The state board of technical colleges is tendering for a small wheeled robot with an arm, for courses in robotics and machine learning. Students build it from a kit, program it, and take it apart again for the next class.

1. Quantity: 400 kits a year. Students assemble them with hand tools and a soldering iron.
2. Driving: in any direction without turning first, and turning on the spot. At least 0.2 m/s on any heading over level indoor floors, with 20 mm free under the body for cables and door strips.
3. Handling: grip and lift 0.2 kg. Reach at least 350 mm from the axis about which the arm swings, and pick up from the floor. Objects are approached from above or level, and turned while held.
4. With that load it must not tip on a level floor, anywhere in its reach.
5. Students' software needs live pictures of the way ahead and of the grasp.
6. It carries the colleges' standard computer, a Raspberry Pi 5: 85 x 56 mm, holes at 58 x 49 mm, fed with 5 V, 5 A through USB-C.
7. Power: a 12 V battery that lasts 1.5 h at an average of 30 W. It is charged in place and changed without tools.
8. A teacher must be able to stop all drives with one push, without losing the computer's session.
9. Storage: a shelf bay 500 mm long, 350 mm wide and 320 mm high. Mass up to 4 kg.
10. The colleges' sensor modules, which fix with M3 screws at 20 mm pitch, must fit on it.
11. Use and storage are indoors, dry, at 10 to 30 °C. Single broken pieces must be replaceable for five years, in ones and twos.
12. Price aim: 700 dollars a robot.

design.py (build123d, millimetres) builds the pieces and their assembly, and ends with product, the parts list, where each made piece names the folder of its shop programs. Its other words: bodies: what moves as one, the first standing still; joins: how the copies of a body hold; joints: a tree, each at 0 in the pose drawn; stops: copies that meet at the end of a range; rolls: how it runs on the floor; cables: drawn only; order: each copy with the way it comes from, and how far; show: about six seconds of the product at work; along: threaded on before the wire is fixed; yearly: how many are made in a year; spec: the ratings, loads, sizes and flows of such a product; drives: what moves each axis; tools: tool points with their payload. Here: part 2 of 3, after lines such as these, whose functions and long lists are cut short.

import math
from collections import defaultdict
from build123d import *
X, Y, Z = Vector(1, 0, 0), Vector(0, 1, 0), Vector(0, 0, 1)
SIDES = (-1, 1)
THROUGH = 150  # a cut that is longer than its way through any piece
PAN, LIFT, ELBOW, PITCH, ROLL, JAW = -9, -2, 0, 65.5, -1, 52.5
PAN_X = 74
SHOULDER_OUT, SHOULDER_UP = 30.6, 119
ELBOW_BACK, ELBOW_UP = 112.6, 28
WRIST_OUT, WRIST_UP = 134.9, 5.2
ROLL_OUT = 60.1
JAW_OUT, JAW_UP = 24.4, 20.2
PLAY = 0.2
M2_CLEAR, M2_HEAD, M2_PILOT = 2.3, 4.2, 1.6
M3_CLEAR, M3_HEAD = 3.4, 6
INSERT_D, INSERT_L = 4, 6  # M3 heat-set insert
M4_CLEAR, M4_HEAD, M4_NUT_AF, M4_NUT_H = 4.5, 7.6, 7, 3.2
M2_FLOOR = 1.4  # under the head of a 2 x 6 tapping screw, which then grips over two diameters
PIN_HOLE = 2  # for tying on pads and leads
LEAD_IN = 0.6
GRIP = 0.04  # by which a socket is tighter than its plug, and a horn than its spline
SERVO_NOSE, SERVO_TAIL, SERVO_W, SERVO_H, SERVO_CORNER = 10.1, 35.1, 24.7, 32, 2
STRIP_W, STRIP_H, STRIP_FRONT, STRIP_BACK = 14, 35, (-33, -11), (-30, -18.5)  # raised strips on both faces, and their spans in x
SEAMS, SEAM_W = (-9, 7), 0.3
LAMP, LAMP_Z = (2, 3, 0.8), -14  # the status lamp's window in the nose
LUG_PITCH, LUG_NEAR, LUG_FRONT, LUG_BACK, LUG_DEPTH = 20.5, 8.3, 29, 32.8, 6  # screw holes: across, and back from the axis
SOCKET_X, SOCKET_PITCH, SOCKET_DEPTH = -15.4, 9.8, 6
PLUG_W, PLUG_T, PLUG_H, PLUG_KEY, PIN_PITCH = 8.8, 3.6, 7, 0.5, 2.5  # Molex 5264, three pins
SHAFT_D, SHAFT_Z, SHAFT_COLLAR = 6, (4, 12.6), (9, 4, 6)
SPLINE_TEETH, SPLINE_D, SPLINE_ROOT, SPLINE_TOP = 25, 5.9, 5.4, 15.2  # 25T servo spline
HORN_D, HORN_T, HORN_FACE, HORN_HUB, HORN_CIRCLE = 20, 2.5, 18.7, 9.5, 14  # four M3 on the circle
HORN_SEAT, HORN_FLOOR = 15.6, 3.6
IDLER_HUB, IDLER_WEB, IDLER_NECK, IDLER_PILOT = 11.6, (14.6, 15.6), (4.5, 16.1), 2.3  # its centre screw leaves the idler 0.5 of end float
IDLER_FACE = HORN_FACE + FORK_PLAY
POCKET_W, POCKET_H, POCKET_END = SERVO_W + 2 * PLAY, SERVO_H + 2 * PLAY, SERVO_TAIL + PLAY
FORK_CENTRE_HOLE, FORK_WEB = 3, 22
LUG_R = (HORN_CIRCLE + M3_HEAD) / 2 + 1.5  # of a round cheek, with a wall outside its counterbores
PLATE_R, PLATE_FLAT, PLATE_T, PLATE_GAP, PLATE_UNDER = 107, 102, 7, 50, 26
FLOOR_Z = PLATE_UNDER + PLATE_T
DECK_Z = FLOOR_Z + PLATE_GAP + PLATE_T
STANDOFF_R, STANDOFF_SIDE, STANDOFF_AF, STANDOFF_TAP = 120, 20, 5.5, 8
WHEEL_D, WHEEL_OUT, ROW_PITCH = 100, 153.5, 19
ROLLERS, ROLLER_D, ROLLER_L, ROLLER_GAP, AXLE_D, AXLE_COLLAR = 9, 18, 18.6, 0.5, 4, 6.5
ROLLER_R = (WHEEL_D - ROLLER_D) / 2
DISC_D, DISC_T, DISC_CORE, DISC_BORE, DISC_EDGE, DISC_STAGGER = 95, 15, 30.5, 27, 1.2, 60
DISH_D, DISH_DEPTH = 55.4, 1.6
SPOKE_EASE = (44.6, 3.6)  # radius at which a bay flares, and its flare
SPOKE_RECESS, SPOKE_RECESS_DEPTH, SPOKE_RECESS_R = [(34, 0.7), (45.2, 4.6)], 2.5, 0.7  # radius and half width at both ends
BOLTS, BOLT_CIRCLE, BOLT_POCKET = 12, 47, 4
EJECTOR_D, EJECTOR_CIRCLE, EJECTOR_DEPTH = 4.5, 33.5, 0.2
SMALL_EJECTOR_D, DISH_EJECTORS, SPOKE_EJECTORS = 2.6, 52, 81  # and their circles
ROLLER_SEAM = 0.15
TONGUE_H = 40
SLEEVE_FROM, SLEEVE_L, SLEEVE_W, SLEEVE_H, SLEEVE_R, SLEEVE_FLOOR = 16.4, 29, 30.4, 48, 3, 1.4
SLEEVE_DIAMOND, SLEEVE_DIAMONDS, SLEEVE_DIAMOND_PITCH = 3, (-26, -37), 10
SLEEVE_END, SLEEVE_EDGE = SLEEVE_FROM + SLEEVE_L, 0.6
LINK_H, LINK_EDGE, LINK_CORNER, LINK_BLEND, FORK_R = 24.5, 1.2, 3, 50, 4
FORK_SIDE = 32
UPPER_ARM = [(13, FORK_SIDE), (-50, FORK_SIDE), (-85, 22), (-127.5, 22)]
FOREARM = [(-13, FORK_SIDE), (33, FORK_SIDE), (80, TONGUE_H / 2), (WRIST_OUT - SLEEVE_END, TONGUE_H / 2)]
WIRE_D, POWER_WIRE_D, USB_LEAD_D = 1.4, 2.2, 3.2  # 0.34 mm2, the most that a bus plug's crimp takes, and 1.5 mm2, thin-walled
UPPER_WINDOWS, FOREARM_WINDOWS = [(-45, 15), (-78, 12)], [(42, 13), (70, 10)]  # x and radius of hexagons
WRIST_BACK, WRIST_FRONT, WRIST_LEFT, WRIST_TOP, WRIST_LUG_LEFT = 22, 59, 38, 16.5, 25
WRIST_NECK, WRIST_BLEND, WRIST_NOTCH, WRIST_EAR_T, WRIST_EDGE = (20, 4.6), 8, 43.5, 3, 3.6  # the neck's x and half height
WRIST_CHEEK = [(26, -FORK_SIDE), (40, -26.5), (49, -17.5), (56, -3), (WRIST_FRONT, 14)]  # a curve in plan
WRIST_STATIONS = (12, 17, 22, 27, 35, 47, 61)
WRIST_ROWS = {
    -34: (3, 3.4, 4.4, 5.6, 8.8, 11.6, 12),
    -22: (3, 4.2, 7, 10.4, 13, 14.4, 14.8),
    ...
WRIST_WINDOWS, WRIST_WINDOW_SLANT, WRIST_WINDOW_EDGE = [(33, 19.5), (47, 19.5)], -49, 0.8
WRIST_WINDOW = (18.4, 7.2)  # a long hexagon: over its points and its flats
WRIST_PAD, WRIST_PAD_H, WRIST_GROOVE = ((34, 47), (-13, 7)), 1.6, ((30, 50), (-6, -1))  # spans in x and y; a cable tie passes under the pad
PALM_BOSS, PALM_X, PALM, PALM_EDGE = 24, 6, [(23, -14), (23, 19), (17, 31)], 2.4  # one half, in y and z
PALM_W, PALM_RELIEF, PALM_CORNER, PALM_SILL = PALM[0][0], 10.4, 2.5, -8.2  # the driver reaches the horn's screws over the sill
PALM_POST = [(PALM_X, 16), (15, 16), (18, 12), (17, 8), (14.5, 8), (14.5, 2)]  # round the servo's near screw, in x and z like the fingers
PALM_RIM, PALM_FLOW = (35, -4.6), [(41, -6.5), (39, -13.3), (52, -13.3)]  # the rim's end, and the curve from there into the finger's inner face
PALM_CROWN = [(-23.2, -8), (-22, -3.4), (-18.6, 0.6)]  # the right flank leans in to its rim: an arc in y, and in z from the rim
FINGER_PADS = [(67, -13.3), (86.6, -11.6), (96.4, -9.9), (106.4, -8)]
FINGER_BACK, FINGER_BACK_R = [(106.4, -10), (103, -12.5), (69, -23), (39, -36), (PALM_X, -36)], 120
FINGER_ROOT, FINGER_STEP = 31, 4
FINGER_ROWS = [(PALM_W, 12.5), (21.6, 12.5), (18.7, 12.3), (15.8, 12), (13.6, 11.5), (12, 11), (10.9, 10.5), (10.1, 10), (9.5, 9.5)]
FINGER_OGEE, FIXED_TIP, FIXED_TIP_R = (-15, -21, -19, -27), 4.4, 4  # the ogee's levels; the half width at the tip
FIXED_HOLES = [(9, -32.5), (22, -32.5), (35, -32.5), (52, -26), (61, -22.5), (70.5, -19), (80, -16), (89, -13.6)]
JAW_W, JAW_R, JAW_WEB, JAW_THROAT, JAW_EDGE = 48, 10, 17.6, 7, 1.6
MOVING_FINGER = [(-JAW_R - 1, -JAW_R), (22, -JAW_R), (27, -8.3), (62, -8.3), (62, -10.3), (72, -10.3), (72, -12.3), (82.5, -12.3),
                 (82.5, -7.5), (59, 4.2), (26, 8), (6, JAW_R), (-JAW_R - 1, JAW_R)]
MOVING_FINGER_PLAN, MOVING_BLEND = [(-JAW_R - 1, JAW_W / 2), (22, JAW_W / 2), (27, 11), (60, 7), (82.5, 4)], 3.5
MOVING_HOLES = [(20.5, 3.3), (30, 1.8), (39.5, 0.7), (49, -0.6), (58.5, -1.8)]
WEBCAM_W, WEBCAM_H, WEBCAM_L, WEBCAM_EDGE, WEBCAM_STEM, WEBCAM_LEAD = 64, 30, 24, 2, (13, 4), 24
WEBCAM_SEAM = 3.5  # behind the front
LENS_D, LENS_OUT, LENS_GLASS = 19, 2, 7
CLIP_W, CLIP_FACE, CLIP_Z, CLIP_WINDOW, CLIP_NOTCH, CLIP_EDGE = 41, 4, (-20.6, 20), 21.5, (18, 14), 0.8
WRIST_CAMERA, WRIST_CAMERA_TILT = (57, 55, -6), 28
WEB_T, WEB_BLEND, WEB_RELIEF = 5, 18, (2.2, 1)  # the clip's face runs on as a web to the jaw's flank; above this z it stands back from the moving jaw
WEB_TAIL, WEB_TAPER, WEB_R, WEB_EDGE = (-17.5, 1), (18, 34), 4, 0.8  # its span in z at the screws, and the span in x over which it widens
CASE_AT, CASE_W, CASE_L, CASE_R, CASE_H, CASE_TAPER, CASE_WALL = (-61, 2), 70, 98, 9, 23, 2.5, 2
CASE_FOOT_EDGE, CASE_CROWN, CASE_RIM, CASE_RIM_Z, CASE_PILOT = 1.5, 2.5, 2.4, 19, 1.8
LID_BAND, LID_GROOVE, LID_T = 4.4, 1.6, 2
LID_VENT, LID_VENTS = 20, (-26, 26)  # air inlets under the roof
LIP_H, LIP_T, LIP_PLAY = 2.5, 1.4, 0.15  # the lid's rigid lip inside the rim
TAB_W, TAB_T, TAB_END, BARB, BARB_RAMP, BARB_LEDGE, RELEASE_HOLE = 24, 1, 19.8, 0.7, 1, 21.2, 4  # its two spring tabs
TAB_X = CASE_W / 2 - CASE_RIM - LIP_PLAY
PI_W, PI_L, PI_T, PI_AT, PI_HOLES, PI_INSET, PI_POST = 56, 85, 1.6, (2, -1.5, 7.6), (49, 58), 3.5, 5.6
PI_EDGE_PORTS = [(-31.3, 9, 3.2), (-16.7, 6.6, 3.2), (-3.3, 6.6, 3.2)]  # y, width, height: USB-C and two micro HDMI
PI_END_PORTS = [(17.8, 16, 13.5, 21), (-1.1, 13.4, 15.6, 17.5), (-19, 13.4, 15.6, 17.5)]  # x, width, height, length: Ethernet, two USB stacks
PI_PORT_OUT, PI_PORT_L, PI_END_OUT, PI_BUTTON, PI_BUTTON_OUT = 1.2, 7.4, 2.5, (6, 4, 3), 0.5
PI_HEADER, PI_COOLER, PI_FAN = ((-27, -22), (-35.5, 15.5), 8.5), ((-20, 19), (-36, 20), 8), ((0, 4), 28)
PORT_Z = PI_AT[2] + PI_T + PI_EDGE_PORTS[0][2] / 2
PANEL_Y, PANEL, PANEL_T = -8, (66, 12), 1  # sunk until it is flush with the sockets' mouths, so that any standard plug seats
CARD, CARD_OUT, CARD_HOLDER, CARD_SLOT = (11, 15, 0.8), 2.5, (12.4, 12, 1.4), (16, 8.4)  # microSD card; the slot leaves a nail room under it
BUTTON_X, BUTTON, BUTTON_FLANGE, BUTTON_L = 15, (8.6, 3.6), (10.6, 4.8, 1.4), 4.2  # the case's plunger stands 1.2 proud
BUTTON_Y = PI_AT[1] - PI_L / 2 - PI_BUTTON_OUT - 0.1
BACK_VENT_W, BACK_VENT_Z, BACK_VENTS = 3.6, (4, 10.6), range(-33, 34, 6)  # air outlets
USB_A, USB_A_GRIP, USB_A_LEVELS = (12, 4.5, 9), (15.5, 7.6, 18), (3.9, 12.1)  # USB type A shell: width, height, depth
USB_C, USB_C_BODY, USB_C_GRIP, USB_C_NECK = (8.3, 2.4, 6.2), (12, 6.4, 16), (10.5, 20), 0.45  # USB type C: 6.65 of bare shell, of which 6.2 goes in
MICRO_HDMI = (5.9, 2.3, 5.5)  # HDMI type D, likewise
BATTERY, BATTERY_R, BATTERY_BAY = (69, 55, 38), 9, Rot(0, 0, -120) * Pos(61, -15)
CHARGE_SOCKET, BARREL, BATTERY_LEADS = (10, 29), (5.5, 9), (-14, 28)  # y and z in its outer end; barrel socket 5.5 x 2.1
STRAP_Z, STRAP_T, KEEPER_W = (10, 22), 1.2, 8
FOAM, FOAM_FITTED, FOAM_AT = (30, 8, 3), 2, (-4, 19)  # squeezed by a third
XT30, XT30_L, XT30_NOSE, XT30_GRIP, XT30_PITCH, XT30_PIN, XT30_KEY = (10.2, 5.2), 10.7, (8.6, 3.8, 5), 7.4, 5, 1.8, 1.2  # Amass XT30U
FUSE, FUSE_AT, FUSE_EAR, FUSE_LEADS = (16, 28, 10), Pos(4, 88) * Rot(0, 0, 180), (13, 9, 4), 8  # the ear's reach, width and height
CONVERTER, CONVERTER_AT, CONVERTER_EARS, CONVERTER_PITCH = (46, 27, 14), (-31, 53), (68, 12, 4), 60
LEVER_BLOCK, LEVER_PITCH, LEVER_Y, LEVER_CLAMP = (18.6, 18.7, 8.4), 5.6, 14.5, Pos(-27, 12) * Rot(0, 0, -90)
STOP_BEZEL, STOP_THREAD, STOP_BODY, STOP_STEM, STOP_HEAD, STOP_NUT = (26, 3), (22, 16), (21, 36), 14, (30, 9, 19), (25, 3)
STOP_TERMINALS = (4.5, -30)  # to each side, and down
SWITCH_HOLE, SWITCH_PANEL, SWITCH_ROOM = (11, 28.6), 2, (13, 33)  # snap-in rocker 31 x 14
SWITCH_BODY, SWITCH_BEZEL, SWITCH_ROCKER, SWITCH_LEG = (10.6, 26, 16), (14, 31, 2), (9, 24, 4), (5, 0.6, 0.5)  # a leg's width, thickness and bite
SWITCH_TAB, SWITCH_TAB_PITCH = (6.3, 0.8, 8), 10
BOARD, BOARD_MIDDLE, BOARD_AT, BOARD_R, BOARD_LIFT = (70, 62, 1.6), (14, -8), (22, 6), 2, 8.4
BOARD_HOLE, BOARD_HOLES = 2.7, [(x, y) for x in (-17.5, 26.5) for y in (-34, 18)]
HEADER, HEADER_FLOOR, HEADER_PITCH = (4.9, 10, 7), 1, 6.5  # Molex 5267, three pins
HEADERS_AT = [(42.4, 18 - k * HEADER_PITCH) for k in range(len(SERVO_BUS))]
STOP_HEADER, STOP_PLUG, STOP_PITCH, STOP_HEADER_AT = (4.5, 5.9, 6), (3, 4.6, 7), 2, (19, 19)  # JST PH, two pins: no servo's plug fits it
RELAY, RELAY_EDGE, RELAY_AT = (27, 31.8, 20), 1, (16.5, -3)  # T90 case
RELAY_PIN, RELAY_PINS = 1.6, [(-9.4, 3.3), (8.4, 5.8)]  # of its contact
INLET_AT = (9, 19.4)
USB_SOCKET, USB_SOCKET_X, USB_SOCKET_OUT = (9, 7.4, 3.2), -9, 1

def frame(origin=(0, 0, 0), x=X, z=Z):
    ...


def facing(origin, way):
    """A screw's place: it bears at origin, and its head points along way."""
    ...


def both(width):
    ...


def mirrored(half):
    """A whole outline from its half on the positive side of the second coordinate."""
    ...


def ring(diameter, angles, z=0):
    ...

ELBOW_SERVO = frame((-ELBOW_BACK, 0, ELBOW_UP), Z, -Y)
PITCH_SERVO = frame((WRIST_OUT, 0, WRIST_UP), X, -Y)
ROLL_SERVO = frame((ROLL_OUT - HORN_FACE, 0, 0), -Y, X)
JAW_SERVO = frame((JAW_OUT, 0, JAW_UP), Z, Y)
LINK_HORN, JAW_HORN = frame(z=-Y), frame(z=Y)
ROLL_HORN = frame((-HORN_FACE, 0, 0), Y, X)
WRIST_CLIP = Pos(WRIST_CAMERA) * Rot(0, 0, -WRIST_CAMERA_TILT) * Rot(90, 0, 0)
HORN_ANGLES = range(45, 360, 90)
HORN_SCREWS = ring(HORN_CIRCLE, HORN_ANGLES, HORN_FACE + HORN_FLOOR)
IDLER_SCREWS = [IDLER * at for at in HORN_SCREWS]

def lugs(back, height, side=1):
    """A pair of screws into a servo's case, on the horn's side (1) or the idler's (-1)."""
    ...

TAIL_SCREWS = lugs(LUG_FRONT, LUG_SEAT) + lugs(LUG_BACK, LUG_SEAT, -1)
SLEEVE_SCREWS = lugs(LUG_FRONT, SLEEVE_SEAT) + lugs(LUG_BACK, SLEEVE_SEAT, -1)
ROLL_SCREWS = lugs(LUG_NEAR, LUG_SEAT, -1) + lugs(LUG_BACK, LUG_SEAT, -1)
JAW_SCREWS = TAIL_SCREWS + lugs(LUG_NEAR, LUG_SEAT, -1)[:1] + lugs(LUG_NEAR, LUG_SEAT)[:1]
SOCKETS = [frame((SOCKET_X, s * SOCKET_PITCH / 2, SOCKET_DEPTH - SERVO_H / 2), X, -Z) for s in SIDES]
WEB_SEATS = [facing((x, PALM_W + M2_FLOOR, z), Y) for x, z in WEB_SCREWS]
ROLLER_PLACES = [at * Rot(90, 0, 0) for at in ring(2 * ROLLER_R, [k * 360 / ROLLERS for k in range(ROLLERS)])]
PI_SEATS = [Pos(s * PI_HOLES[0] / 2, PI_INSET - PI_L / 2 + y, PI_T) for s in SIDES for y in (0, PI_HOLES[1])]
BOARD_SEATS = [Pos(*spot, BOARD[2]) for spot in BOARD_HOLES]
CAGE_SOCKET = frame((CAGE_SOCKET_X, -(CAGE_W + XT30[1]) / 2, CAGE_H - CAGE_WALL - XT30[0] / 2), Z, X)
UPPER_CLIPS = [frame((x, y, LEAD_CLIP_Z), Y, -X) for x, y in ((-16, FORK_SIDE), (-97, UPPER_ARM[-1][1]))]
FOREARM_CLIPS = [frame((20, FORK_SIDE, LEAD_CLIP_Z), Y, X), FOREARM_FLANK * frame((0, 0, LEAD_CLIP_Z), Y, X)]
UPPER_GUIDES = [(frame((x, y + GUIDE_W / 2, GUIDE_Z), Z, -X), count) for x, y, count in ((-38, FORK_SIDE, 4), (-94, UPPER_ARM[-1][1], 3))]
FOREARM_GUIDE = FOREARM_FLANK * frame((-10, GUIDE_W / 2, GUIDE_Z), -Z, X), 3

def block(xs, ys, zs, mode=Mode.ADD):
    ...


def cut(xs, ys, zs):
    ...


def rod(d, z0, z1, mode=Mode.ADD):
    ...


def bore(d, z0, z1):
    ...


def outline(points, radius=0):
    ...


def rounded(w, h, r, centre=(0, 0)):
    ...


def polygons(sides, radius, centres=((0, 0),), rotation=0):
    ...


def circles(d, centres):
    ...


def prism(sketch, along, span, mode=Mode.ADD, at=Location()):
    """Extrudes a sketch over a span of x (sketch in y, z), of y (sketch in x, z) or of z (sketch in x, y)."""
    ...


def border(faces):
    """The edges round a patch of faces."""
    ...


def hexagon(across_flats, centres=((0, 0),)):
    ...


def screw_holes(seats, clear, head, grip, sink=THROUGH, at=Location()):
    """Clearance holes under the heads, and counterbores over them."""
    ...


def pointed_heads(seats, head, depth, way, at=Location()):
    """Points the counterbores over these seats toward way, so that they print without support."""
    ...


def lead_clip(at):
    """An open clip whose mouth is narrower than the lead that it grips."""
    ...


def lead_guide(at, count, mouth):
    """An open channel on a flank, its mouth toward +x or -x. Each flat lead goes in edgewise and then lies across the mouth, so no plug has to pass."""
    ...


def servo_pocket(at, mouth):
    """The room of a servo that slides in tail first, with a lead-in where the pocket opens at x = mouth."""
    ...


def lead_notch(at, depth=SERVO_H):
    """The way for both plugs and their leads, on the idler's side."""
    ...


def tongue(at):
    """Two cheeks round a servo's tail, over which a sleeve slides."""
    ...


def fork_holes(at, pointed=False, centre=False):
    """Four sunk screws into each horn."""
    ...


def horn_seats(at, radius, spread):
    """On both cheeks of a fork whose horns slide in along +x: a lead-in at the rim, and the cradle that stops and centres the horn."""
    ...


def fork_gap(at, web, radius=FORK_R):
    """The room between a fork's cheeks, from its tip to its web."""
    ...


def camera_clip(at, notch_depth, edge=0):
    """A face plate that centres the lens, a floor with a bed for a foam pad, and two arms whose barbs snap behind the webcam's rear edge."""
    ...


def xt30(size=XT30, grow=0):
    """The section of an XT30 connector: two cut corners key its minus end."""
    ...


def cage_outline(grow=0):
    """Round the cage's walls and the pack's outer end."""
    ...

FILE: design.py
def make_servo_sleeve():
    span = (-SLEEVE_END, -SLEEVE_FROM)
    with BuildPart() as part:
        prism(rounded(SLEEVE_W, SLEEVE_H, SLEEVE_R), "x", span)
        chamfer([e for face in part.faces().filter_by(Axis.X) for e in face.edges()], SLEEVE_EDGE)
        cut(span, both(SERVO_W + 2 * PLAY), both(TONGUE_H + 2 * PLAY))
        chamfer(part.faces().sort_by(Axis.X)[0].inner_wires()[0].edges(), LEAD_IN)
        diamonds = [(x, s * SLEEVE_DIAMOND_PITCH / 2) for x in SLEEVE_DIAMONDS for s in SIDES]
        prism(polygons(4, SLEEVE_DIAMOND, diamonds), "y", both(SLEEVE_W), Mode.SUBTRACT)
        lead_notch(Location())
        screw_holes(SLEEVE_SCREWS, M2_CLEAR, M2_HEAD, SLEEVE_FLOOR)
        pointed_heads(SLEEVE_SCREWS, M2_HEAD, LUG_DEPTH, -X)
    return part.part


def link_bar(plan, windows):
    """A bar along x with a round-ended fork at the origin."""
    far = plan[-1][0]
    way = math.copysign(1, far)
    with BuildSketch() as profile:
        with Locations((far / 2, 0)):
            Rectangle(abs(far), LINK_H)
        if way < 0:
            fillet(profile.vertices().group_by(Axis.X)[0], LINK_CORNER)
        Circle(LINK_H / 2)
    with BuildSketch() as flanks:
        Polygon(*mirrored(plan), align=None)
        fillet([v for v in flanks.vertices() if round(v.X) in (plan[1][0], plan[2][0])], LINK_BLEND)
    with BuildPart() as bar:
        prism(profile.sketch, "y", both(THROUGH))
        prism(flanks.sketch, "z", both(LINK_H), Mode.INTERSECT)
        chamfer(border([f for f in bar.faces() if abs(f.normal_at().Y) > 0.9]), LINK_EDGE)
        fork_gap(LINK_HORN, way * FORK_WEB)
        horn_seats(LINK_HORN * Rot(0, 0, 90), LINK_H / 2, 70)
        for x, radius in windows:
            prism(polygons(6, radius, [(x, 0)]), "z", both(LINK_H), Mode.SUBTRACT)
        fork_holes(LINK_HORN, pointed=True, centre=True)
    return bar.part


def make_upper_arm():
    with BuildPart() as part:
        add(link_bar(UPPER_ARM, UPPER_WINDOWS))
        servo_pocket(ELBOW_SERVO, LINK_H / 2 - ELBOW_UP)
        lead_notch(ELBOW_SERVO)
        screw_holes(TAIL_SCREWS, M2_CLEAR, M2_HEAD, M2_FLOOR, at=ELBOW_SERVO)
        pointed_heads(TAIL_SCREWS, M2_HEAD, LUG_DEPTH, X, ELBOW_SERVO)
        for at in UPPER_CLIPS:
            lead_clip(at)
        for guide in UPPER_GUIDES:
            lead_guide(*guide, 1)
    return part.part


def make_forearm():
    with BuildPart() as part:
        add(link_bar(FOREARM, FOREARM_WINDOWS))
        tongue(PITCH_SERVO)
        for at in FOREARM_CLIPS:
            lead_clip(at)
        lead_guide(*FOREARM_GUIDE, -1)
    return part.part


def wrist_section(y, heights):
    """The wrist's body in side view at this y."""
    upper = list(zip(WRIST_STATIONS, heights))
    with BuildSketch(Plane.XZ.offset(-y)) as section:
        with BuildLine():
            for s in SIDES:
                Spline(*[(x, s * z) for x, z in upper])
            for x, z in (upper[0], upper[-1]):
                Line((x, -z), (x, z))
        make_face()
    return section.sketch


def wrist_window(centre, z, grow=0):
    point, flat = WRIST_WINDOW[0] / 2 + grow * math.sqrt(2), WRIST_WINDOW[1] / 2 + grow
    corners = [(-point, 0), (flat - point, flat), (point - flat, flat), (point, 0), (point - flat, -flat), (flat - point, -flat)]
    return outline(corners).moved(Pos(*centre, z) * Rot(0, 0, WRIST_WINDOW_SLANT))


def make_wrist():
    neck, waist = WRIST_NECK
    lean = math.atan2(waist, neck) + math.acos(LUG_R / math.hypot(neck, waist))
    with BuildPart() as part:
        # Body and lugs, trimmed to the round cheek in plan and flat above and below
        loft([wrist_section(y, heights) for y, heights in WRIST_ROWS.items()])
        with BuildSketch() as lug:
            Polygon(*mirrored([(LUG_R * math.cos(lean), LUG_R * math.sin(lean)), WRIST_NECK, (WRIST_CHEEK[0][0], waist)]), align=None)
            fillet(lug.vertices().group_by(Axis.X)[1], WRIST_BLEND)
            Circle(LUG_R)
        prism(lug.sketch, "y", (-FORK_SIDE - 1, WRIST_LEFT + 1))
        with BuildSketch() as plan:
            with BuildLine():
                Spline(*WRIST_CHEEK, tangents=(X, Y))
                Polyline(WRIST_CHEEK[-1], (WRIST_FRONT, WRIST_LEFT), (-2 * LUG_R, WRIST_LEFT), (-2 * LUG_R, -FORK_SIDE), WRIST_CHEEK[0])
            make_face()
        prism(plan.sketch, "z", both(2 * WRIST_TOP), Mode.INTERSECT)
        for s in SIDES:
            prism(outline([(WRIST_LEFT - WRIST_EDGE, s * WRIST_TOP), (WRIST_LEFT, s * WRIST_TOP), (WRIST_LEFT, s * (WRIST_TOP - WRIST_EDGE))]), "x", both(THROUGH), Mode.SUBTRACT)
        # Fork, and an ear that guards the lead on the idler's side
        fork_gap(LINK_HORN, WRIST_BACK)
        cut((-2 * LUG_R, WRIST_BACK), (WRIST_LUG_LEFT, WRIST_LEFT - WRIST_EAR_T), both(THROUGH))
        horn_seats(LINK_HORN, LUG_R, 35)
        fork_holes(LINK_HORN)
        # The servo drops in from the front and is screwed from behind
        with Locations(ROLL_SERVO):
            cut((-POCKET_END, SERVO_NOSE + PLAY), both(POCKET_W), (-POCKET_H / 2, SERVO_H))
            cut((STRIP_BACK[0] - PLAY, STRIP_BACK[1] + PLAY), both(STRIP_W + 2 * PLAY), (-STRIP_H / 2 - PLAY, 0))
            bore(SHAFT_D + 1, -SERVO_H, 0)
            cut((-IDLER_FACE, SOCKET_X + PLUG_T * 0.75), both(2 * (SOCKET_PITCH + PLAY)), (WRIST_BACK - FORK_R - 1 - ROLL_SERVO.position.X, 0))
        screw_holes(ROLL_SCREWS, M2_CLEAR, M2_HEAD, M2_FLOOR, LUG_DEPTH, ROLL_SERVO)
        notch = mirrored([(WRIST_NOTCH + POCKET_W / 2, POCKET_W / 2), (WRIST_FRONT, POCKET_W / 2)])
        prism(outline([(WRIST_NOTCH, 0), *notch]), "y", (-FORK_SIDE, 0), Mode.SUBTRACT)
        # Slanted windows with bevelled rims, and the pad for the lead
        for centre in WRIST_WINDOWS:
            levels = [(-WRIST_TOP - 1, 0), (WRIST_TOP - WRIST_WINDOW_EDGE, 0), (WRIST_TOP + WRIST_WINDOW_EDGE / 2, 1.5 * WRIST_WINDOW_EDGE)]
            loft([wrist_window(centre, z, grow) for z, grow in levels], ruled=True, mode=Mode.SUBTRACT)
        block(*WRIST_PAD, (POCKET_W / 2 + 1, WRIST_TOP + WRIST_PAD_H))
        cut(*WRIST_GROOVE, (WRIST_TOP - WRIST_PAD_H, WRIST_TOP + PLAY))
    return part.part


def finger_section(upper, lower):
    """Across the fixed jaw: each flank runs down from the upper half width over an ogee to the lower one."""
    top, bottom = PALM_POST[0][1] + 1, FINGER_BACK[-1][1] - 1
    with BuildSketch() as section:
        with BuildLine():
            for s in SIDES:
                Bezier(*[(s * y, z) for y, z in zip((upper, upper, lower, lower), FINGER_OGEE)])
            for y, z, end in ((upper, FINGER_OGEE[0], top), (lower, FINGER_OGEE[-1], bottom)):
                Polyline((-y, z), (-y, end), (y, end), (y, z))
        make_face()
    return section.sketch


def make_fixed_jaw():
    palm, shank = JAW_OUT - POCKET_W / 2, FINGER_ROOT + (len(FINGER_ROWS) - 1) * FINGER_STEP
    pads = [spot for (x, z), (_, above) in zip(FINGER_PADS, FINGER_PADS[1:]) for spot in ((x, z), (x, above))]
    with BuildPart() as part:
        # One body from the palm to the fingertip, trimmed to its side view
        prism(finger_section(*FINGER_ROWS[0]), "x", (PALM_X, FINGER_ROOT))
        loft([finger_section(*row).moved(Plane.YZ.offset(FINGER_ROOT + k * FINGER_STEP).location) for k, row in enumerate(FINGER_ROWS)])
        with BuildSketch() as plan:
            Polygon(*mirrored([(shank, FINGER_ROWS[-1][0]), (FINGER_PADS[-1][0], FIXED_TIP)]), align=None)
            fillet(plan.vertices().group_by(Axis.X)[-1], FIXED_TIP_R)
        prism(plan.sketch, "z", (FINGER_BACK[-1][1], 0))
        with BuildSketch() as profile:
            with BuildLine():
                Bezier(PALM_RIM, *PALM_FLOW)
                Polyline(PALM_FLOW[-1], *pads, FINGER_PADS[-1], *FINGER_BACK, *PALM_POST, PALM_RIM)
            make_face()
            fillet(profile.vertices().sort_by_distance(FINGER_BACK[2])[0], FINGER_BACK_R)
            fillet([profile.vertices().sort_by_distance(spot)[0] for spot in (*FINGER_BACK[-2:], PALM_POST[0])], PALM_CORNER)
        prism(profile.sketch, "y", both(THROUGH), Mode.INTERSECT)
        with BuildSketch() as crown:
            with BuildLine():
                ThreePointArc(*PALM_CROWN)
                Polyline(PALM_CROWN[-1], (-SERVO_H, PALM_CROWN[-1][1]), (-SERVO_H, PALM_CROWN[0][1]), PALM_CROWN[0])
            make_face()
        start, end = (Vector(x, 0, z) for x, z in (PALM_POST[-1], PALM_RIM))
        extrude(crown.sketch.moved(Pos(start) * Plane.YZ.location), SERVO_H, dir=(end - start).normalized(), mode=Mode.SUBTRACT)
        prism(circles(PIN_HOLE, FIXED_HOLES), "y", both(SERVO_H), Mode.SUBTRACT)
        # Plate on the roll horn, and the pocket of the jaw's servo
        with BuildPart() as plate_on_horn:
            prism(outline([*PALM, *[(-y, z) for y, z in reversed(PALM)]], 2 * PALM_EDGE), "x", (PALM_X, palm))
            fillet([e for e in plate_on_horn.edges() if e.bounding_box().size.X < 0.01], PALM_EDGE)
        prism(circles(PALM_BOSS, [(0, 0)]), "x", (0, PALM_X))
        servo_pocket(JAW_SERVO, PALM_POST[0][1] - JAW_UP)
        cut((JAW_OUT, PALM_FLOW[-1][0]), both(POCKET_H), (PALM_SILL, 0))
        with Locations(JAW_SERVO):
            bore(2 * PALM_RELIEF, -SERVO_H, SERVO_H)
        screw_holes(JAW_SCREWS, M2_CLEAR, M2_HEAD, M2_FLOOR, at=JAW_SERVO)
        pointed_heads(TAIL_SCREWS, M2_HEAD, LUG_DEPTH, X, JAW_SERVO)
        screw_holes(HORN_SCREWS, M3_CLEAR, M3_HEAD, HORN_FLOOR, palm, ROLL_HORN)
        with Locations(*WEB_SEATS):
            bore(M2_PILOT, -LUG_DEPTH - LEAD_IN, 0)
    return part.part


def make_moving_jaw():
    with BuildPart() as part:
        with BuildSketch() as plan:
            Polygon(*mirrored(MOVING_FINGER_PLAN), align=None)
            fillet([v for v in plan.vertices() if v.X > 0], MOVING_BLEND)
        prism(plan.sketch, "z", both(SERVO_H))
        with BuildSketch() as profile:
            Polygon(*MOVING_FINGER, align=None)
            fillet([v for v in profile.vertices() if v.Y > 0 and v.X > 0], JAW_W)
        prism(profile.sketch, "y", both(JAW_W), Mode.INTERSECT)
        back = [f for f in part.faces() if f.normal_at().Z > 0.5]
        fillet([e for e in border(back) if e.bounding_box().size.X > 0.01], JAW_EDGE)
        with BuildSketch() as corners:
            Rectangle(2 * JAW_R, 4 * JAW_R, align=(Align.MAX, Align.CENTER))
            Circle(JAW_R + PLAY / 2, mode=Mode.SUBTRACT)
        prism(corners.sketch, "y", both(JAW_W), Mode.SUBTRACT)
        fork_gap(JAW_HORN, JAW_WEB, JAW_THROAT)
        horn_seats(JAW_HORN, JAW_R, 40)
        prism(circles(PIN_HOLE, MOVING_HOLES), "y", both(JAW_W), Mode.SUBTRACT)
        fork_holes(JAW_HORN)
        with Locations(*[JAW_HORN * seat for seat in HORN_SCREWS + IDLER_SCREWS if seat.position.X < 0]):  # the rear counterbores open to the rim
            cut((0, M3_HEAD), both(M3_HEAD), (0, HORN_FLOOR))
    return part.part


def make_wrist_camera_mount():
    """The clip's face plate runs on at its full width, and bends into a flange on the fixed jaw's flank."""
    jaw, tilt, outer = WRIST_CLIP.inverse(), math.radians(WRIST_CAMERA_TILT), PALM_W + WEB_T
    low, high = (WRIST_CAMERA[2] + z for z in both(CLIP_W))

    def on_face(y, behind=0):
        return WRIST_CAMERA[0] + (y - WRIST_CAMERA[1]) * math.tan(tilt) - behind / math.cos(tilt), y

    with BuildPart() as part:
        with BuildSketch() as plan:
            Polygon((PALM_X, PALM_W), on_face(PALM_W), on_face(WRIST_CAMERA[1]), on_face(WRIST_CAMERA[1], CLIP_FACE), on_face(outer, CLIP_FACE), (PALM_X, outer), align=None)
            fillet(plan.vertices().sort_by_distance(on_face(outer, CLIP_FACE))[0], WEB_BLEND)
            fillet(plan.vertices().group_by(Axis.X)[0], WEB_EDGE)
        prism(plan.sketch, "z", (low, high), at=jaw)
        side = [(PALM_X, WEB_TAIL[0]), (WEB_TAPER[0], WEB_TAIL[0]), (WEB_TAPER[1], low), (THROUGH, low), (THROUGH, high), (WEB_TAPER[1], high), (WEB_TAPER[0], WEB_TAIL[1]), (PALM_X, WEB_TAIL[1])]
        prism(outline(side, WEB_R), "y", both(THROUGH), Mode.INTERSECT, jaw)
        with Locations(jaw):
            cut((0, WRIST_CAMERA[0]), (0, PALM_W + WEB_RELIEF[0]), (WEB_RELIEF[1], THROUGH))
        camera_clip(Location(), -CLIP_FACE)
        screw_holes(WEB_SEATS, M2_CLEAR, M2_HEAD, M2_FLOOR, WEB_T, jaw)
    return part.part


def make_servo_controller():
    """USB to half-duplex bus adapter with the stop relay, and a resettable fuse and a header for each servo: the bare board."""
    with BuildPart() as part:
        prism(rounded(*BOARD[:2], BOARD_R, BOARD_MIDDLE), "z", (0, BOARD[2]))
        with Locations(*BOARD_SEATS):
            bore(BOARD_HOLE, -BOARD[2], 0)
        with Locations(*[(INLET_AT[0] + s * XT30_PITCH / 2, INLET_AT[1]) for s in SIDES]):
            bore(XT30_PIN, 0, BOARD[2])
        with Locations(RELAY_AT), Locations(*RELAY_PINS):
            bore(RELAY_PIN, 0, BOARD[2])
    return part.part


# Bought units: outsides and mating faces only


def spline(tight=0):
    return outline([tuple((X * (d - tight) / 2).rotate(Axis.Z, k * 180 / SPLINE_TEETH))[:2] for k, d in enumerate([SPLINE_D, SPLINE_ROOT] * SPLINE_TEETH)])


def plug_body(z0, z1, mode=Mode.ADD, size=(PLUG_T, PLUG_W)):
    """The keyed section of a plug: a three-pin bus plug, if no size is given."""
    block(both(size[0]), both(size[1] - GRIP * (mode == Mode.SUBTRACT)), (z0, z1), mode)
    block((0, size[0] / 2 + PLUG_KEY), both(PIN_PITCH), (z0, z1), mode)

def make_servo_case():
    """The three-part case; it holds the brushed motor, four spur stages of 1:345, the output's bearing, the encoder and the driver."""
    half = SERVO_H / 2
    with BuildPart() as part:
        block((-SERVO_TAIL, SERVO_NOSE), both(SERVO_W), both(SERVO_H))
        chamfer(part.edges().filter_by(Axis.Z).group_by(Axis.X)[-1], SERVO_CORNER)
        with BuildSketch() as seam:
            Rectangle(THROUGH, THROUGH)
            with Locations(((SERVO_NOSE - SERVO_TAIL) / 2, 0)):
                RectangleRounded(SERVO_NOSE + SERVO_TAIL - 2 * SEAM_W, SERVO_W - 2 * SEAM_W, 2 * SERVO_CORNER, mode=Mode.SUBTRACT)
        for z in SEAMS:
            prism(seam.sketch, "z", (z, z + SEAM_W), Mode.SUBTRACT)
        with Locations(frame((SERVO_NOSE, 0, LAMP_Z), Z, X)):
            cut(both(LAMP[1]), both(LAMP[0]), (-LAMP[2], 0))
        block(STRIP_FRONT, both(STRIP_W), (half, STRIP_H / 2))
        block(STRIP_BACK, both(STRIP_W), (-STRIP_H / 2, -half))
        for side in SIDES:
            bore(HORN_D + 1, side * HORN_SEAT, side * half)
        # The idler's boss, whose neck takes the centre screw
        bore(HORN_HUB + 1, -half, PLAY - IDLER_HUB)
        rod(SHAFT_D, -IDLER_WEB[0], 0)
        rod(IDLER_NECK[0], -IDLER_NECK[1], 0)
        bore(IDLER_PILOT, -IDLER_NECK[1], LUG_DEPTH + 2 - IDLER_NECK[1])
        bore(HORN_HUB + 1, SHAFT_Z[1] - PLAY, half)
        bore(SHAFT_D + 0.05, SHAFT_Z[0], half)
        bore(SHAFT_COLLAR[0] + 0.05, SHAFT_COLLAR[1] - 0.05, SHAFT_COLLAR[2] + 0.05)
        with Locations(*lugs(LUG_NEAR, half), *lugs(LUG_FRONT, half), *lugs(LUG_NEAR, half, -1), *lugs(LUG_BACK, half, -1)):
            bore(M2_PILOT, -LUG_DEPTH, 0)
        with Locations(*SOCKETS):
            plug_body(0, SOCKET_DEPTH, Mode.SUBTRACT)
    return part.part


def make_servo_output():
    with BuildPart() as part:
        rod(SHAFT_D, *SHAFT_Z)
        rod(*SHAFT_COLLAR)
        prism(spline(), "z", (SHAFT_Z[1], SPLINE_TOP))
        bore(3, SPLINE_TOP - LUG_DEPTH - 1, SPLINE_TOP)
    return part.part


def horn_disc():
    rod(HORN_D, HORN_FACE - HORN_T, HORN_FACE)
    bore(M3_HEAD, HORN_FACE - HORN_T, HORN_FACE)
    with Locations(*ring(HORN_CIRCLE, HORN_ANGLES)):
        bore(3, HORN_FACE - HORN_T, HORN_FACE)


def make_servo_horn():
    with BuildPart() as part:
        horn_disc()
        rod(HORN_HUB, SHAFT_Z[1], HORN_FACE - HORN_T)
        prism(spline(GRIP), "z", (SHAFT_Z[1], SPLINE_TOP), Mode.SUBTRACT)
        bore(M3_CLEAR, SPLINE_TOP, HORN_FACE)
    return part.part


def make_idler_horn():
    with BuildPart() as part:
        horn_disc()
        rod(HORN_HUB, IDLER_HUB, HORN_FACE - HORN_T)
        bore(SHAFT_D + 0.08, IDLER_HUB, IDLER_WEB[0])
        bore(IDLER_NECK[0] + 0.1, *IDLER_WEB)
        bore(M3_HEAD, IDLER_WEB[1], HORN_FACE)
    return part.part


def make_wheel_disc():
    """One row's spoked disc, with the steel axles that are moulded into it."""
    face, pocket = DISC_T / 2, ROLLER_L + 2 * ROLLER_GAP
    with BuildPart() as part:
        rod(DISC_D, -face, face)
        fillet(part.edges().filter_by(GeomType.CIRCLE), DISC_EDGE)
        rod(2 * DISC_CORE - 1, -ROW_PITCH / 2, 0)
        bay = outline(mirrored([(DISC_CORE, pocket / 2), (SPOKE_EASE[0], pocket / 2), (WHEEL_D / 2, pocket / 2 + SPOKE_EASE[1])]))
        for k in range(ROLLERS):
            prism(bay, "z", both(ROW_PITCH), Mode.SUBTRACT, Rot(0, 0, k * 360 / ROLLERS))
            prism(outline(mirrored(SPOKE_RECESS), SPOKE_RECESS_R), "z", (face - SPOKE_RECESS_DEPTH, face), Mode.SUBTRACT, Rot(0, 0, (k + 0.5) * 360 / ROLLERS))
        with Locations(*ROLLER_PLACES):
            rod(AXLE_D, *both(pocket))
            for s in SIDES:
                rod(AXLE_COLLAR, s * (ROLLER_L / 2 + 0.1), s * pocket / 2)
        bore(DISH_D, face - DISH_DEPTH, face)
        bore(DISC_BORE, -ROW_PITCH, face)
        for at in ring(BOLT_CIRCLE, range(0, 360, 360 // BOLTS)):
            prism(hexagon(M4_NUT_AF + 0.1), "z", (face - BOLT_POCKET, face), Mode.SUBTRACT, at * Rot(0, 0, 30))
        with PolarLocations(BOLT_CIRCLE / 2, BOLTS):
            bore(M4_CLEAR, -ROW_PITCH, face)
        with PolarLocations(EJECTOR_CIRCLE / 2, 4, 180 / BOLTS):
            bore(EJECTOR_D, face - DISH_DEPTH - EJECTOR_DEPTH, face)
        with PolarLocations(DISH_EJECTORS / 2, BOLTS // 2, 180 / BOLTS):
            bore(SMALL_EJECTOR_D, face - DISH_DEPTH - EJECTOR_DEPTH, face)
        with PolarLocations(SPOKE_EJECTORS / 2, ROLLERS, 180 / ROLLERS):
            bore(SMALL_EJECTOR_D, face - SPOKE_RECESS_DEPTH - EJECTOR_DEPTH, face)
    return part.part


def make_roller():
    """A rubber barrel on its brass tube; its outline is an arc of the wheel's rim."""
    end = math.sqrt(WHEEL_D**2 - ROLLER_L**2) / 2 - ROLLER_R
    hole = AXLE_D / 2 + 0.04
    with BuildPart() as part:
        with BuildSketch(Plane.XZ):
            with BuildLine():
                ThreePointArc((end, -ROLLER_L / 2), (ROLLER_D / 2, 0), (end, ROLLER_L / 2))
                Polyline((end, ROLLER_L / 2), (hole, ROLLER_L / 2), (hole, -ROLLER_L / 2), (end, -ROLLER_L / 2))
            make_face()
            with Locations((ROLLER_D / 2, 0)):  # the mould's seam
                RegularPolygon(ROLLER_SEAM, 4, mode=Mode.SUBTRACT)
        revolve(axis=Axis.Z)
    return part.part


def make_webcam():
    front, back = -CLIP_FACE, -CLIP_FACE - WEBCAM_L
    with BuildPart() as part:
        with BuildSketch(Plane.YZ.offset(back)):
            SlotOverall(WEBCAM_W, WEBCAM_H)
        extrude(amount=WEBCAM_L)
        fillet([e for e in part.edges() if e.bounding_box().size.X < 0.01], WEBCAM_EDGE)
        with Locations(((front + back) / 2, 0, WEBCAM_H / 2)):
            rod(WEBCAM_STEM[0], 0, WEBCAM_STEM[1])
        with Locations(facing((front, 0, 0), X)):
            rod(LENS_D, 0, LENS_OUT)
            with Locations((0, 0, LENS_OUT / 2)):
                Cone(LENS_GLASS / 2, LENS_D / 2 - LENS_OUT, LENS_OUT / 2, align=(Align.CENTER, Align.CENTER, Align.MIN), mode=Mode.SUBTRACT)
            bore(LENS_GLASS, 0, LENS_OUT)
        with BuildSketch(Plane.YZ.offset(front - WEBCAM_SEAM)):
            Rectangle(THROUGH, THROUGH)
            SlotOverall(WEBCAM_W - 2 * SEAM_W, WEBCAM_H - 2 * SEAM_W, mode=Mode.SUBTRACT)
        extrude(amount=SEAM_W, mode=Mode.SUBTRACT)
    return part.part


def make_webcam_lens():
    with BuildPart() as part:
        prism(circles(LENS_GLASS, [(0, 0)]), "x", (-CLIP_FACE, LENS_OUT / 2 - CLIP_FACE))
    return part.part


def usb_c_shell(tight=0):
    return rounded(USB_C[0], USB_C[1] - tight, USB_C[1] / 2 - 0.1)


PI_POWER = frame((PI_W / 2 + PI_PORT_OUT, PI_EDGE_PORTS[0][0], PI_T + PI_EDGE_PORTS[0][2] / 2), Y, X)
PI_USB = [frame((x, PI_L / 2 + PI_END_OUT, PI_T + z), X, Y) for x, *_ in PI_END_PORTS[1:] for z in USB_A_LEVELS]
PI_CARD = frame((0, -PI_L / 2 - CARD_OUT, -CARD_HOLDER[2] / 2), X, -Y)


def make_computer():
    with BuildPart() as part:
        prism(rounded(PI_W, PI_L, 3), "z", (0, PI_T))
        with Locations(*PI_SEATS):
            bore(BOARD_HOLE, -PI_T, 0)
        for y, w, h in PI_EDGE_PORTS:
            block((PI_W / 2 + PI_PORT_OUT - PI_PORT_L, PI_W / 2 + PI_PORT_OUT), (y - w / 2, y + w / 2), (PI_T, PI_T + h))
        for x, w, h, length in PI_END_PORTS:
            block((x - w / 2, x + w / 2), (PI_L / 2 + PI_END_OUT - length, PI_L / 2 + PI_END_OUT), (PI_T, PI_T + h))
        block(*PI_HEADER[:2], (PI_T, PI_T + PI_HEADER[2]))
        with Locations((BUTTON_X - PI_AT[0], (PI_BUTTON[1] - PI_L) / 2 - PI_BUTTON_OUT, PI_T + PI_BUTTON[2] / 2)):
            Box(*PI_BUTTON)
        with Locations(PI_CARD):
            block(both(CARD_HOLDER[0]), both(CARD_HOLDER[2]), (-CARD[1] - 1, CARD_HOLDER[1] - CARD[1] - 1))
            cut(both(CARD[0]), both(CARD[2] - GRIP), (-CARD[1], 0))
        for y, *_ in PI_EDGE_PORTS[1:]:
            with Locations(PI_POWER * Pos(y - PI_EDGE_PORTS[0][0], 0)):
                cut(both(MICRO_HDMI[0]), both(MICRO_HDMI[1]), (-MICRO_HDMI[2], 0))
        prism(usb_c_shell(GRIP), "z", (-USB_C[2], 0), Mode.SUBTRACT, PI_POWER)
        with Locations(*PI_USB):
            cut(both(USB_A[0]), both(USB_A[1] - GRIP), (-USB_A[2], 0))
    return part.part


def make_cooler():
    xs, ys, h = PI_COOLER
    with BuildPart() as part:
        block(xs, ys, (PI_T, PI_T + h))
        with Locations(PI_FAN[0]):
            bore(PI_FAN[1], PI_T + 2, PI_T + h)
            rod(PI_FAN[1] / 2, PI_T, PI_T + h)
        with Locations(*[(x, 0) for x in range(xs[0] + 2, xs[1], 3)]):
            cut(both(1.6), (ys[0], PI_FAN[0][1] - PI_FAN[1] / 2 - 2), (PI_T + 2, PI_T + h))
    return part.part


def make_memory_card():
    with BuildPart() as part:
        block(both(CARD[0]), both(CARD[2]), (-CARD[1], 0))
    return part.part


def case_outline(inset):
    return rounded(CASE_W - 2 * inset, CASE_L - 2 * inset, CASE_R - inset)


def case_loft(levels, mode=Mode.ADD):
    """A solid through the case's outline at (height, inset) pairs."""
    loft([case_outline(inset).moved(Pos(0, 0, z)) for z, inset in levels], ruled=True, mode=mode)


def crown(z0, z1):
    """A layer that arches over the case's length; z0 and z1 hold at its ends."""
    end = CASE_L / 2 + 1
    with BuildSketch() as sketch:
        with BuildLine():
            for z in (z0, z1):
                ThreePointArc((-end, z), (0, z + CASE_CROWN), (end, z))
            for s in SIDES:
                Line((s * end, z0), (s * end, z1))
        make_face()
    return sketch.sketch


def lid_layer(inset, z0, z1):
    with BuildPart() as layer:
        prism(case_outline(inset), "z", (0, 2 * CASE_H))
        prism(crown(z0, z1), "x", both(THROUGH), Mode.INTERSECT)
    return layer.part


def port_windows():
    with Locations(*[Pos(PI_AT) * Pos(x, 0, PI_T) for x, *_ in PI_END_PORTS]):
        cut(both(USB_A_GRIP[0] + 2 * PLAY), (PI_L / 2, CASE_L), (-PLAY, USB_A_LEVELS[1] + USB_A_GRIP[1] / 2 + PLAY))


def lid_barbs(grow=0, mode=Mode.ADD):
    """The beads on the lid's tabs, or with grow the grooves that they snap into."""
    tip, ledge = TAB_X + BARB + grow, BARB_LEDGE + grow
    bead = [(TAB_X, TAB_END - 3 * grow), (tip, TAB_END + BARB_RAMP - 2 * grow), (tip, ledge), (TAB_X, ledge)]
    for s in SIDES:
        prism(outline([(s * x, z) for x, z in bead]), "y", both(TAB_W + 2 * grow), mode)


def pill(w, h, centre=(0, 0)):
    return rounded(w, h, h / 2 - 0.1, centre)


def make_case_base():
    top, mouths, board_end = CASE_H + CASE_CROWN, PI_AT[0] + PI_W / 2 + PI_PORT_OUT, PI_AT[1] - PI_L / 2
    with BuildPart() as part:
        case_loft([(0, CASE_TAPER + CASE_FOOT_EDGE), (CASE_FOOT_EDGE, CASE_TAPER), (CASE_H, 0), (top, 0)])
        case_loft([(CASE_WALL, CASE_TAPER + CASE_WALL), (CASE_RIM_Z, CASE_RIM), (top, CASE_RIM)], Mode.SUBTRACT)
        prism(crown(CASE_H, 2 * CASE_H), "x", both(THROUGH), Mode.SUBTRACT)
        with Locations(*[Pos(PI_AT[:2]) * Pos(tuple(seat.position)[:2]) for seat in PI_SEATS]):
            rod(PI_POST, CASE_WALL, PI_AT[2])
            bore(BOARD_HOLE, 0, PI_AT[2])
        # Sunk panel with the power and screen sockets
        prism(pill(PANEL[0] + 2 * PANEL_T, PANEL[1] + 2 * PANEL_T, (PANEL_Y, PORT_Z)), "x", (mouths - PANEL_T, CASE_W / 2 - CASE_RIM + PLAY / 2))
        prism(pill(*PANEL, (PANEL_Y, PORT_Z)), "x", (mouths, CASE_W), Mode.SUBTRACT)
        for y, w, h in PI_EDGE_PORTS:
            prism(rounded(w + 1, h + 1, 1, (PI_AT[1] + y, PORT_Z)), "x", (mouths - PANEL_T, mouths), Mode.SUBTRACT)
        # Card slot, and the guide and seat of the button's plunger
        cut((PI_AT[0] - CARD_SLOT[0] / 2, PI_AT[0] + CARD_SLOT[0] / 2), (-CASE_L, board_end + CARD_OUT), (0, CARD_SLOT[1]))
        for (w, h, *_), reach in ((BUTTON, -CASE_L), (BUTTON_FLANGE, BUTTON_Y - BUTTON_FLANGE[2])):
            prism(pill(w + 2 * PLAY, h + 2 * PLAY, (BUTTON_X, PORT_Z)), "y", (reach, board_end), Mode.SUBTRACT)
        port_windows()
        back = (-CASE_W, CASE_TAPER + 2 * CASE_WALL - CASE_W / 2)
        with Locations(*[(0, y) for y in BACK_VENTS]):
            cut(back, both(BACK_VENT_W), BACK_VENT_Z)
        lid_barbs(PLAY, Mode.SUBTRACT)
        prism(circles(RELEASE_HOLE, [(0, TAB_END)]), "x", back, Mode.SUBTRACT)  # a screwdriver presses the rear tab in
    return part.part


def make_case_lid():
    band, lip = CASE_H + LID_BAND, CASE_RIM + LIP_PLAY
    roof = band + LID_GROOVE
    with BuildPart() as part:
        add(lid_layer(0, roof, roof + LID_T))
        fillet(part.faces().sort_by(Axis.Z)[-1].edges(), LID_T / 2)
        add(lid_layer(0, CASE_H, band))
        add(lid_layer(lip, CASE_H - LIP_H, roof))
        add(lid_layer(lip + LIP_T, 0, roof), mode=Mode.SUBTRACT)
        with BuildPart(mode=Mode.SUBTRACT):
            with Locations(*[(0, y) for y in LID_VENTS]):
                block(both(CASE_W), both(LID_VENT), (0, 2 * CASE_H))
            block(both(2 * LID_VENT), both(CASE_L), (0, 2 * CASE_H))
            prism(crown(band, roof), "x", both(THROUGH), Mode.INTERSECT)
        with BuildPart(mode=Mode.SUBTRACT):  # room for the tabs to spring
            block(both(2 * (TAB_X + LIP_PLAY)), both(TAB_W + 2 * TAB_T), (0, 2 * CASE_H))
            prism(crown(0, roof), "x", both(THROUGH), Mode.INTERSECT)
        for s in SIDES:
            block((s * (TAB_X - TAB_T), s * TAB_X), both(TAB_W), (TAB_END, roof + CASE_CROWN + PLAY))
        lid_barbs()
        port_windows()
    return part.part


def make_case_button():
    """The clear plunger, z outward from the computer's power button."""
    with BuildPart() as part:
        prism(pill(*BUTTON), "z", (0, BUTTON_L))
        fillet(part.edges().group_by(Axis.Z)[-1], LEAD_IN)
        prism(pill(*BUTTON_FLANGE[:2]), "z", (0, BUTTON_FLANGE[2]))
    return part.part


def make_battery():
    with BuildPart() as part:
        prism(rounded(*BATTERY[:2], BATTERY_R), "z", (0, BATTERY[2]))
        fillet(part.edges().group_by(Axis.Z)[-1], 2)
        prism(circles(BARREL[0], [CHARGE_SOCKET]), "x", (BATTERY[0] / 2 - BARREL[1], BATTERY[0]), Mode.SUBTRACT)
    return part.part


def make_battery_strap():
    with BuildPart() as part:
        prism(cage_outline(STRAP_T), "z", STRAP_Z)
        prism(cage_outline(), "z", STRAP_Z, Mode.SUBTRACT)
    return part.part


def make_foam_pad():
    with BuildPart() as part:
        block(both(FOAM[0]), both(FOAM[1]), (-FOAM[2], 0))
    return part.part


def make_fuse_holder():
    """Both leads leave along +y; the cap over the blade fuse faces the plate's rim."""
    ear, w, h = FUSE_EAR
    with BuildPart() as part:
        prism(rounded(*FUSE[:2], 2), "z", (0, FUSE[2]))
        block((0, ear), both(w), (0, h))
        with Locations((ear, 0)):
            rod(w, 0, h)
            bore(M3_CLEAR, 0, h)
    return part.part


def make_stop_button():
    """The body, with its bezel on the plate and its two screw terminals toward -y."""
    with BuildPart() as part:
        rod(STOP_BEZEL[0], 0, STOP_BEZEL[1])
        chamfer(part.edges().group_by(Axis.Z)[-1], LEAD_IN)
        rod(STOP_THREAD[0], -STOP_THREAD[1], 0)
        rod(STOP_BODY[0], -STOP_BODY[1], 0)
        bore(STOP_STEM + 0.1, -STOP_THREAD[1] / 2, STOP_BEZEL[1])
        prism(circles(POWER_WIRE_D, [(s * STOP_TERMINALS[0], STOP_TERMINALS[1]) for s in SIDES]), "y", (-STOP_BODY[0], -STOP_STEM / 2), Mode.SUBTRACT)
    return part.part


def make_stop_head():
    with BuildPart() as part:
        rod(*STOP_HEAD)
        fillet(part.edges().group_by(Axis.Z)[-1], STOP_HEAD[1] / 2)
        rod(STOP_STEM, -STOP_BEZEL[1], STOP_HEAD[1])
    return part.part


def make_main_switch():
    """A rocker whose two spring legs snap behind its wall."""
    (leg_w, leg_t, bite), side, foot = SWITCH_LEG, SWITCH_HOLE[1] / 2, -SWITCH_BODY[2]
    leg = [(SWITCH_BODY[1] / 2, foot), (SWITCH_BODY[1] / 2 + leg_t, foot), (side + bite, -SWITCH_PANEL - leg_t), (side + bite, -SWITCH_PANEL),
           (side + bite - leg_t, -SWITCH_PANEL), (SWITCH_BODY[1] / 2, foot + leg_t)]
    with BuildPart() as part:
        block(both(SWITCH_BODY[0]), both(SWITCH_BODY[1]), (foot, 0))
        block(both(SWITCH_BODY[0]), both(2 * side - PLAY), (-SWITCH_PANEL / 2, 0))
        prism(rounded(*SWITCH_BEZEL[:2], 1), "z", (0, SWITCH_BEZEL[2]))
        half, top = SWITCH_ROCKER[1] / 2, SWITCH_BEZEL[2]
        prism(outline([(-half, top), (half, top), (half, top + SWITCH_ROCKER[2]), (0, top + 1), (-half, top + 1)]), "x", both(SWITCH_ROCKER[0]))
        for s in SIDES:
            prism(outline([(s * y, z) for y, z in leg]), "x", both(leg_w))
            with Locations((0, s * SWITCH_TAB_PITCH / 2)):
                block(both(SWITCH_TAB[0]), both(SWITCH_TAB[1]), (foot - SWITCH_TAB[2], foot))
    return part.part


def make_converter():
    with BuildPart() as part:
        prism(rounded(*CONVERTER[:2], 2), "z", (0, CONVERTER[2]))
        prism(rounded(*CONVERTER_EARS[:2], 4), "z", (0, CONVERTER_EARS[2]))
        with Locations(*[(s * CONVERTER_PITCH / 2, 0) for s in SIDES]):
            bore(M3_CLEAR, 0, CONVERTER_EARS[2])
    return part.part


def make_lever_connector():
    length, w, h = LEVER_BLOCK
    with BuildPart() as part:
        block(both(length), both(w), (0, h - 1.5))
        with Locations(*[(0, k * LEVER_PITCH) for k in (-1, 0, 1)]):
            block((-length / 4, length / 2), both(LEVER_PITCH - 1), (0, h))
    return part.part


def make_bus_plug():
    with BuildPart() as part:
        plug_body(0, PLUG_H)
    return part.part


def make_bus_header():
    with BuildPart() as part:
        block(both(HEADER[0]), both(HEADER[1]), (0, HEADER[2]))
        plug_body(HEADER_FLOOR, HEADER[2], Mode.SUBTRACT)
    return part.part


def make_stop_header():
    with BuildPart() as part:
        block(both(STOP_HEADER[0]), both(STOP_HEADER[1]), (0, STOP_HEADER[2]))
        plug_body(HEADER_FLOOR, STOP_HEADER[2], Mode.SUBTRACT, STOP_PLUG)
    return part.part


def make_stop_plug():
    with BuildPart() as part:
        plug_body(0, STOP_PLUG[2], size=STOP_PLUG)
    return part.part


def make_relay():
    with BuildPart() as part:
        prism(rounded(*RELAY[:2], 2 * RELAY_EDGE), "z", (0, RELAY[2]))
        fillet(part.edges().group_by(Axis.Z)[-1], RELAY_EDGE)
    return part.part


def make_xt30_socket():
    """The shroud round both pins; it opens toward +z, and plus lies toward +x."""
    with BuildPart() as part:
        prism(xt30(), "z", (0, XT30_L))
        prism(xt30(XT30_NOSE, -GRIP / 2), "z", (XT30_L - XT30_NOSE[2], XT30_L), Mode.SUBTRACT)
    return part.part


def make_xt30_plug():
    with BuildPart() as part:
        prism(xt30(XT30_NOSE), "z", (-XT30_NOSE[2], 0))
        prism(xt30(), "z", (0, XT30_GRIP))
    return part.part


def make_usb_socket():
    with BuildPart() as part:
        block(both(USB_SOCKET[0]), (-USB_SOCKET[1], 0), (0, USB_SOCKET[2]))
        prism(usb_c_shell(GRIP), "z", (-USB_C[2], 0), Mode.SUBTRACT, frame((0, 0, USB_SOCKET[2] / 2), X, Y))
    return part.part


def make_usb_c_plug():
    with BuildPart() as part:
        prism(usb_c_shell(), "z", (-USB_C[2], USB_C_BODY[2]))
        prism(rounded(*USB_C_BODY[:2], 3), "z", (USB_C_NECK, USB_C_BODY[2]))
    return part.part


def make_power_plug():
    """USB-C, angled: the shell points to -z, and the lead leaves along +x."""
    d, tail = USB_C_GRIP
    middle = USB_C_NECK + d / 2
    with BuildPart() as part:
        prism(circles(d, [(0, middle)]), "x", (-d / 2 - 1, tail / 2))
        fillet(part.edges().filter_by(GeomType.CIRCLE), d / 4)
        prism(circles(d / 2 + 1, [(0, middle)]), "x", (0, tail))
        prism(usb_c_shell(), "z", (-USB_C[2], middle))
    return part.part


def make_usb_a_plug():
    with BuildPart() as part:
        block(both(USB_A[0]), both(USB_A[1]), (-USB_A[2], 0))
        prism(rounded(*USB_A_GRIP[:2], 2), "z", (0, USB_A_GRIP[2]))
    return part.part


# Standard fasteners


def make_standoff():
    with BuildPart() as part:
        prism(hexagon(STANDOFF_AF), "z", (0, PLATE_GAP))
        bore(3, 0, STANDOFF_TAP)
        bore(3, PLATE_GAP - STANDOFF_TAP, PLATE_GAP)
    return part.part


def make_pan_screw(d, length, head, height):
    with BuildPart() as part:
        rod(head, 0, height)
        fillet(part.edges().group_by(Axis.Z)[-1], height / 2)
        rod(d, -length, 0)
        with PolarLocations(0, 2, angular_range=180):
            cut(both(head / 2), both(d / 5), (height / 2, height))
    return part.part


def make_cap_screw(d, length, head, key):
    with BuildPart() as part:
        rod(head, 0, d)
        chamfer(part.edges().group_by(Axis.Z)[-1], d / 12)
        rod(d, -length, 0)
        prism(hexagon(key), "z", (d / 2, d), Mode.SUBTRACT)
    return part.part


def make_insert():
    with BuildPart() as part:
        rod(INSERT_D, -INSERT_L, 0)
        bore(3, -INSERT_L, 0)
    return part.part


def make_nut(d, across_flats, height):
    with BuildPart() as part:
        prism(hexagon(across_flats), "z", (0, height))
        bore(d, 0, height)
    return part.part



FLOOR, DECK = Pos(0, 0, FLOOR_Z), Pos(0, 0, DECK_Z)
ARM = DECK * Pos(PAN_X, 0)
SHOULDER = ARM * Rot(0, 0, PAN)
UPPER = SHOULDER * Pos(SHOULDER_OUT, 0, SHOULDER_UP) * Rot(0, LIFT, 0)
FORE = UPPER * Pos(-ELBOW_BACK, 0, ELBOW_UP) * Rot(0, ELBOW, 0)
WRIST = FORE * Pos(WRIST_OUT, 0, WRIST_UP) * Rot(0, PITCH, 0)
HAND = WRIST * Pos(ROLL_OUT, 0, 0) * Rot(ROLL, 0, 0)
FINGER = HAND * Pos(JAW_OUT, 0, JAW_UP) * Rot(0, -JAW, 0)
LINKS = {"chassis": Location(), "shoulder": SHOULDER, "upper arm": UPPER, "forearm": FORE, "wrist": WRIST, "fixed jaw": HAND, "moving jaw": FINGER}
CASE = DECK * Pos(CASE_AT)
COMPUTER = CASE * Pos(PI_AT)
CONTROLLER = FLOOR * Pos(*BOARD_AT, BOARD_LIFT)
HEADERS = [CONTROLLER * Pos(*spot, BOARD[2]) * Rot(0, 0, -90) for spot in HEADERS_AT]
STOP_INPUT = CONTROLLER * Pos(*STOP_HEADER_AT, BOARD[2]) * Rot(0, 0, 90)
INLET = CONTROLLER * Pos(*INLET_AT, BOARD[2]) * Rot(0, 0, 180)
HOST = CONTROLLER * Pos(USB_SOCKET_X, BOARD_MIDDLE[1] + BOARD[1] / 2 + USB_SOCKET_OUT, BOARD[2])
INLET_PLUG = INLET * Pos(0, 0, XT30_L)
BAY = FLOOR * BATTERY_BAY
BATTERY_PLUG = BAY * CAGE_SOCKET * Pos(0, 0, XT30_L)
HOST_PLUG = HOST * frame((0, 0, USB_SOCKET[2] / 2), X, Y)
LEVERS = [FLOOR * LEVER_CLAMP * Pos(0, s * LEVER_Y) for s in SIDES]  # minus, plus
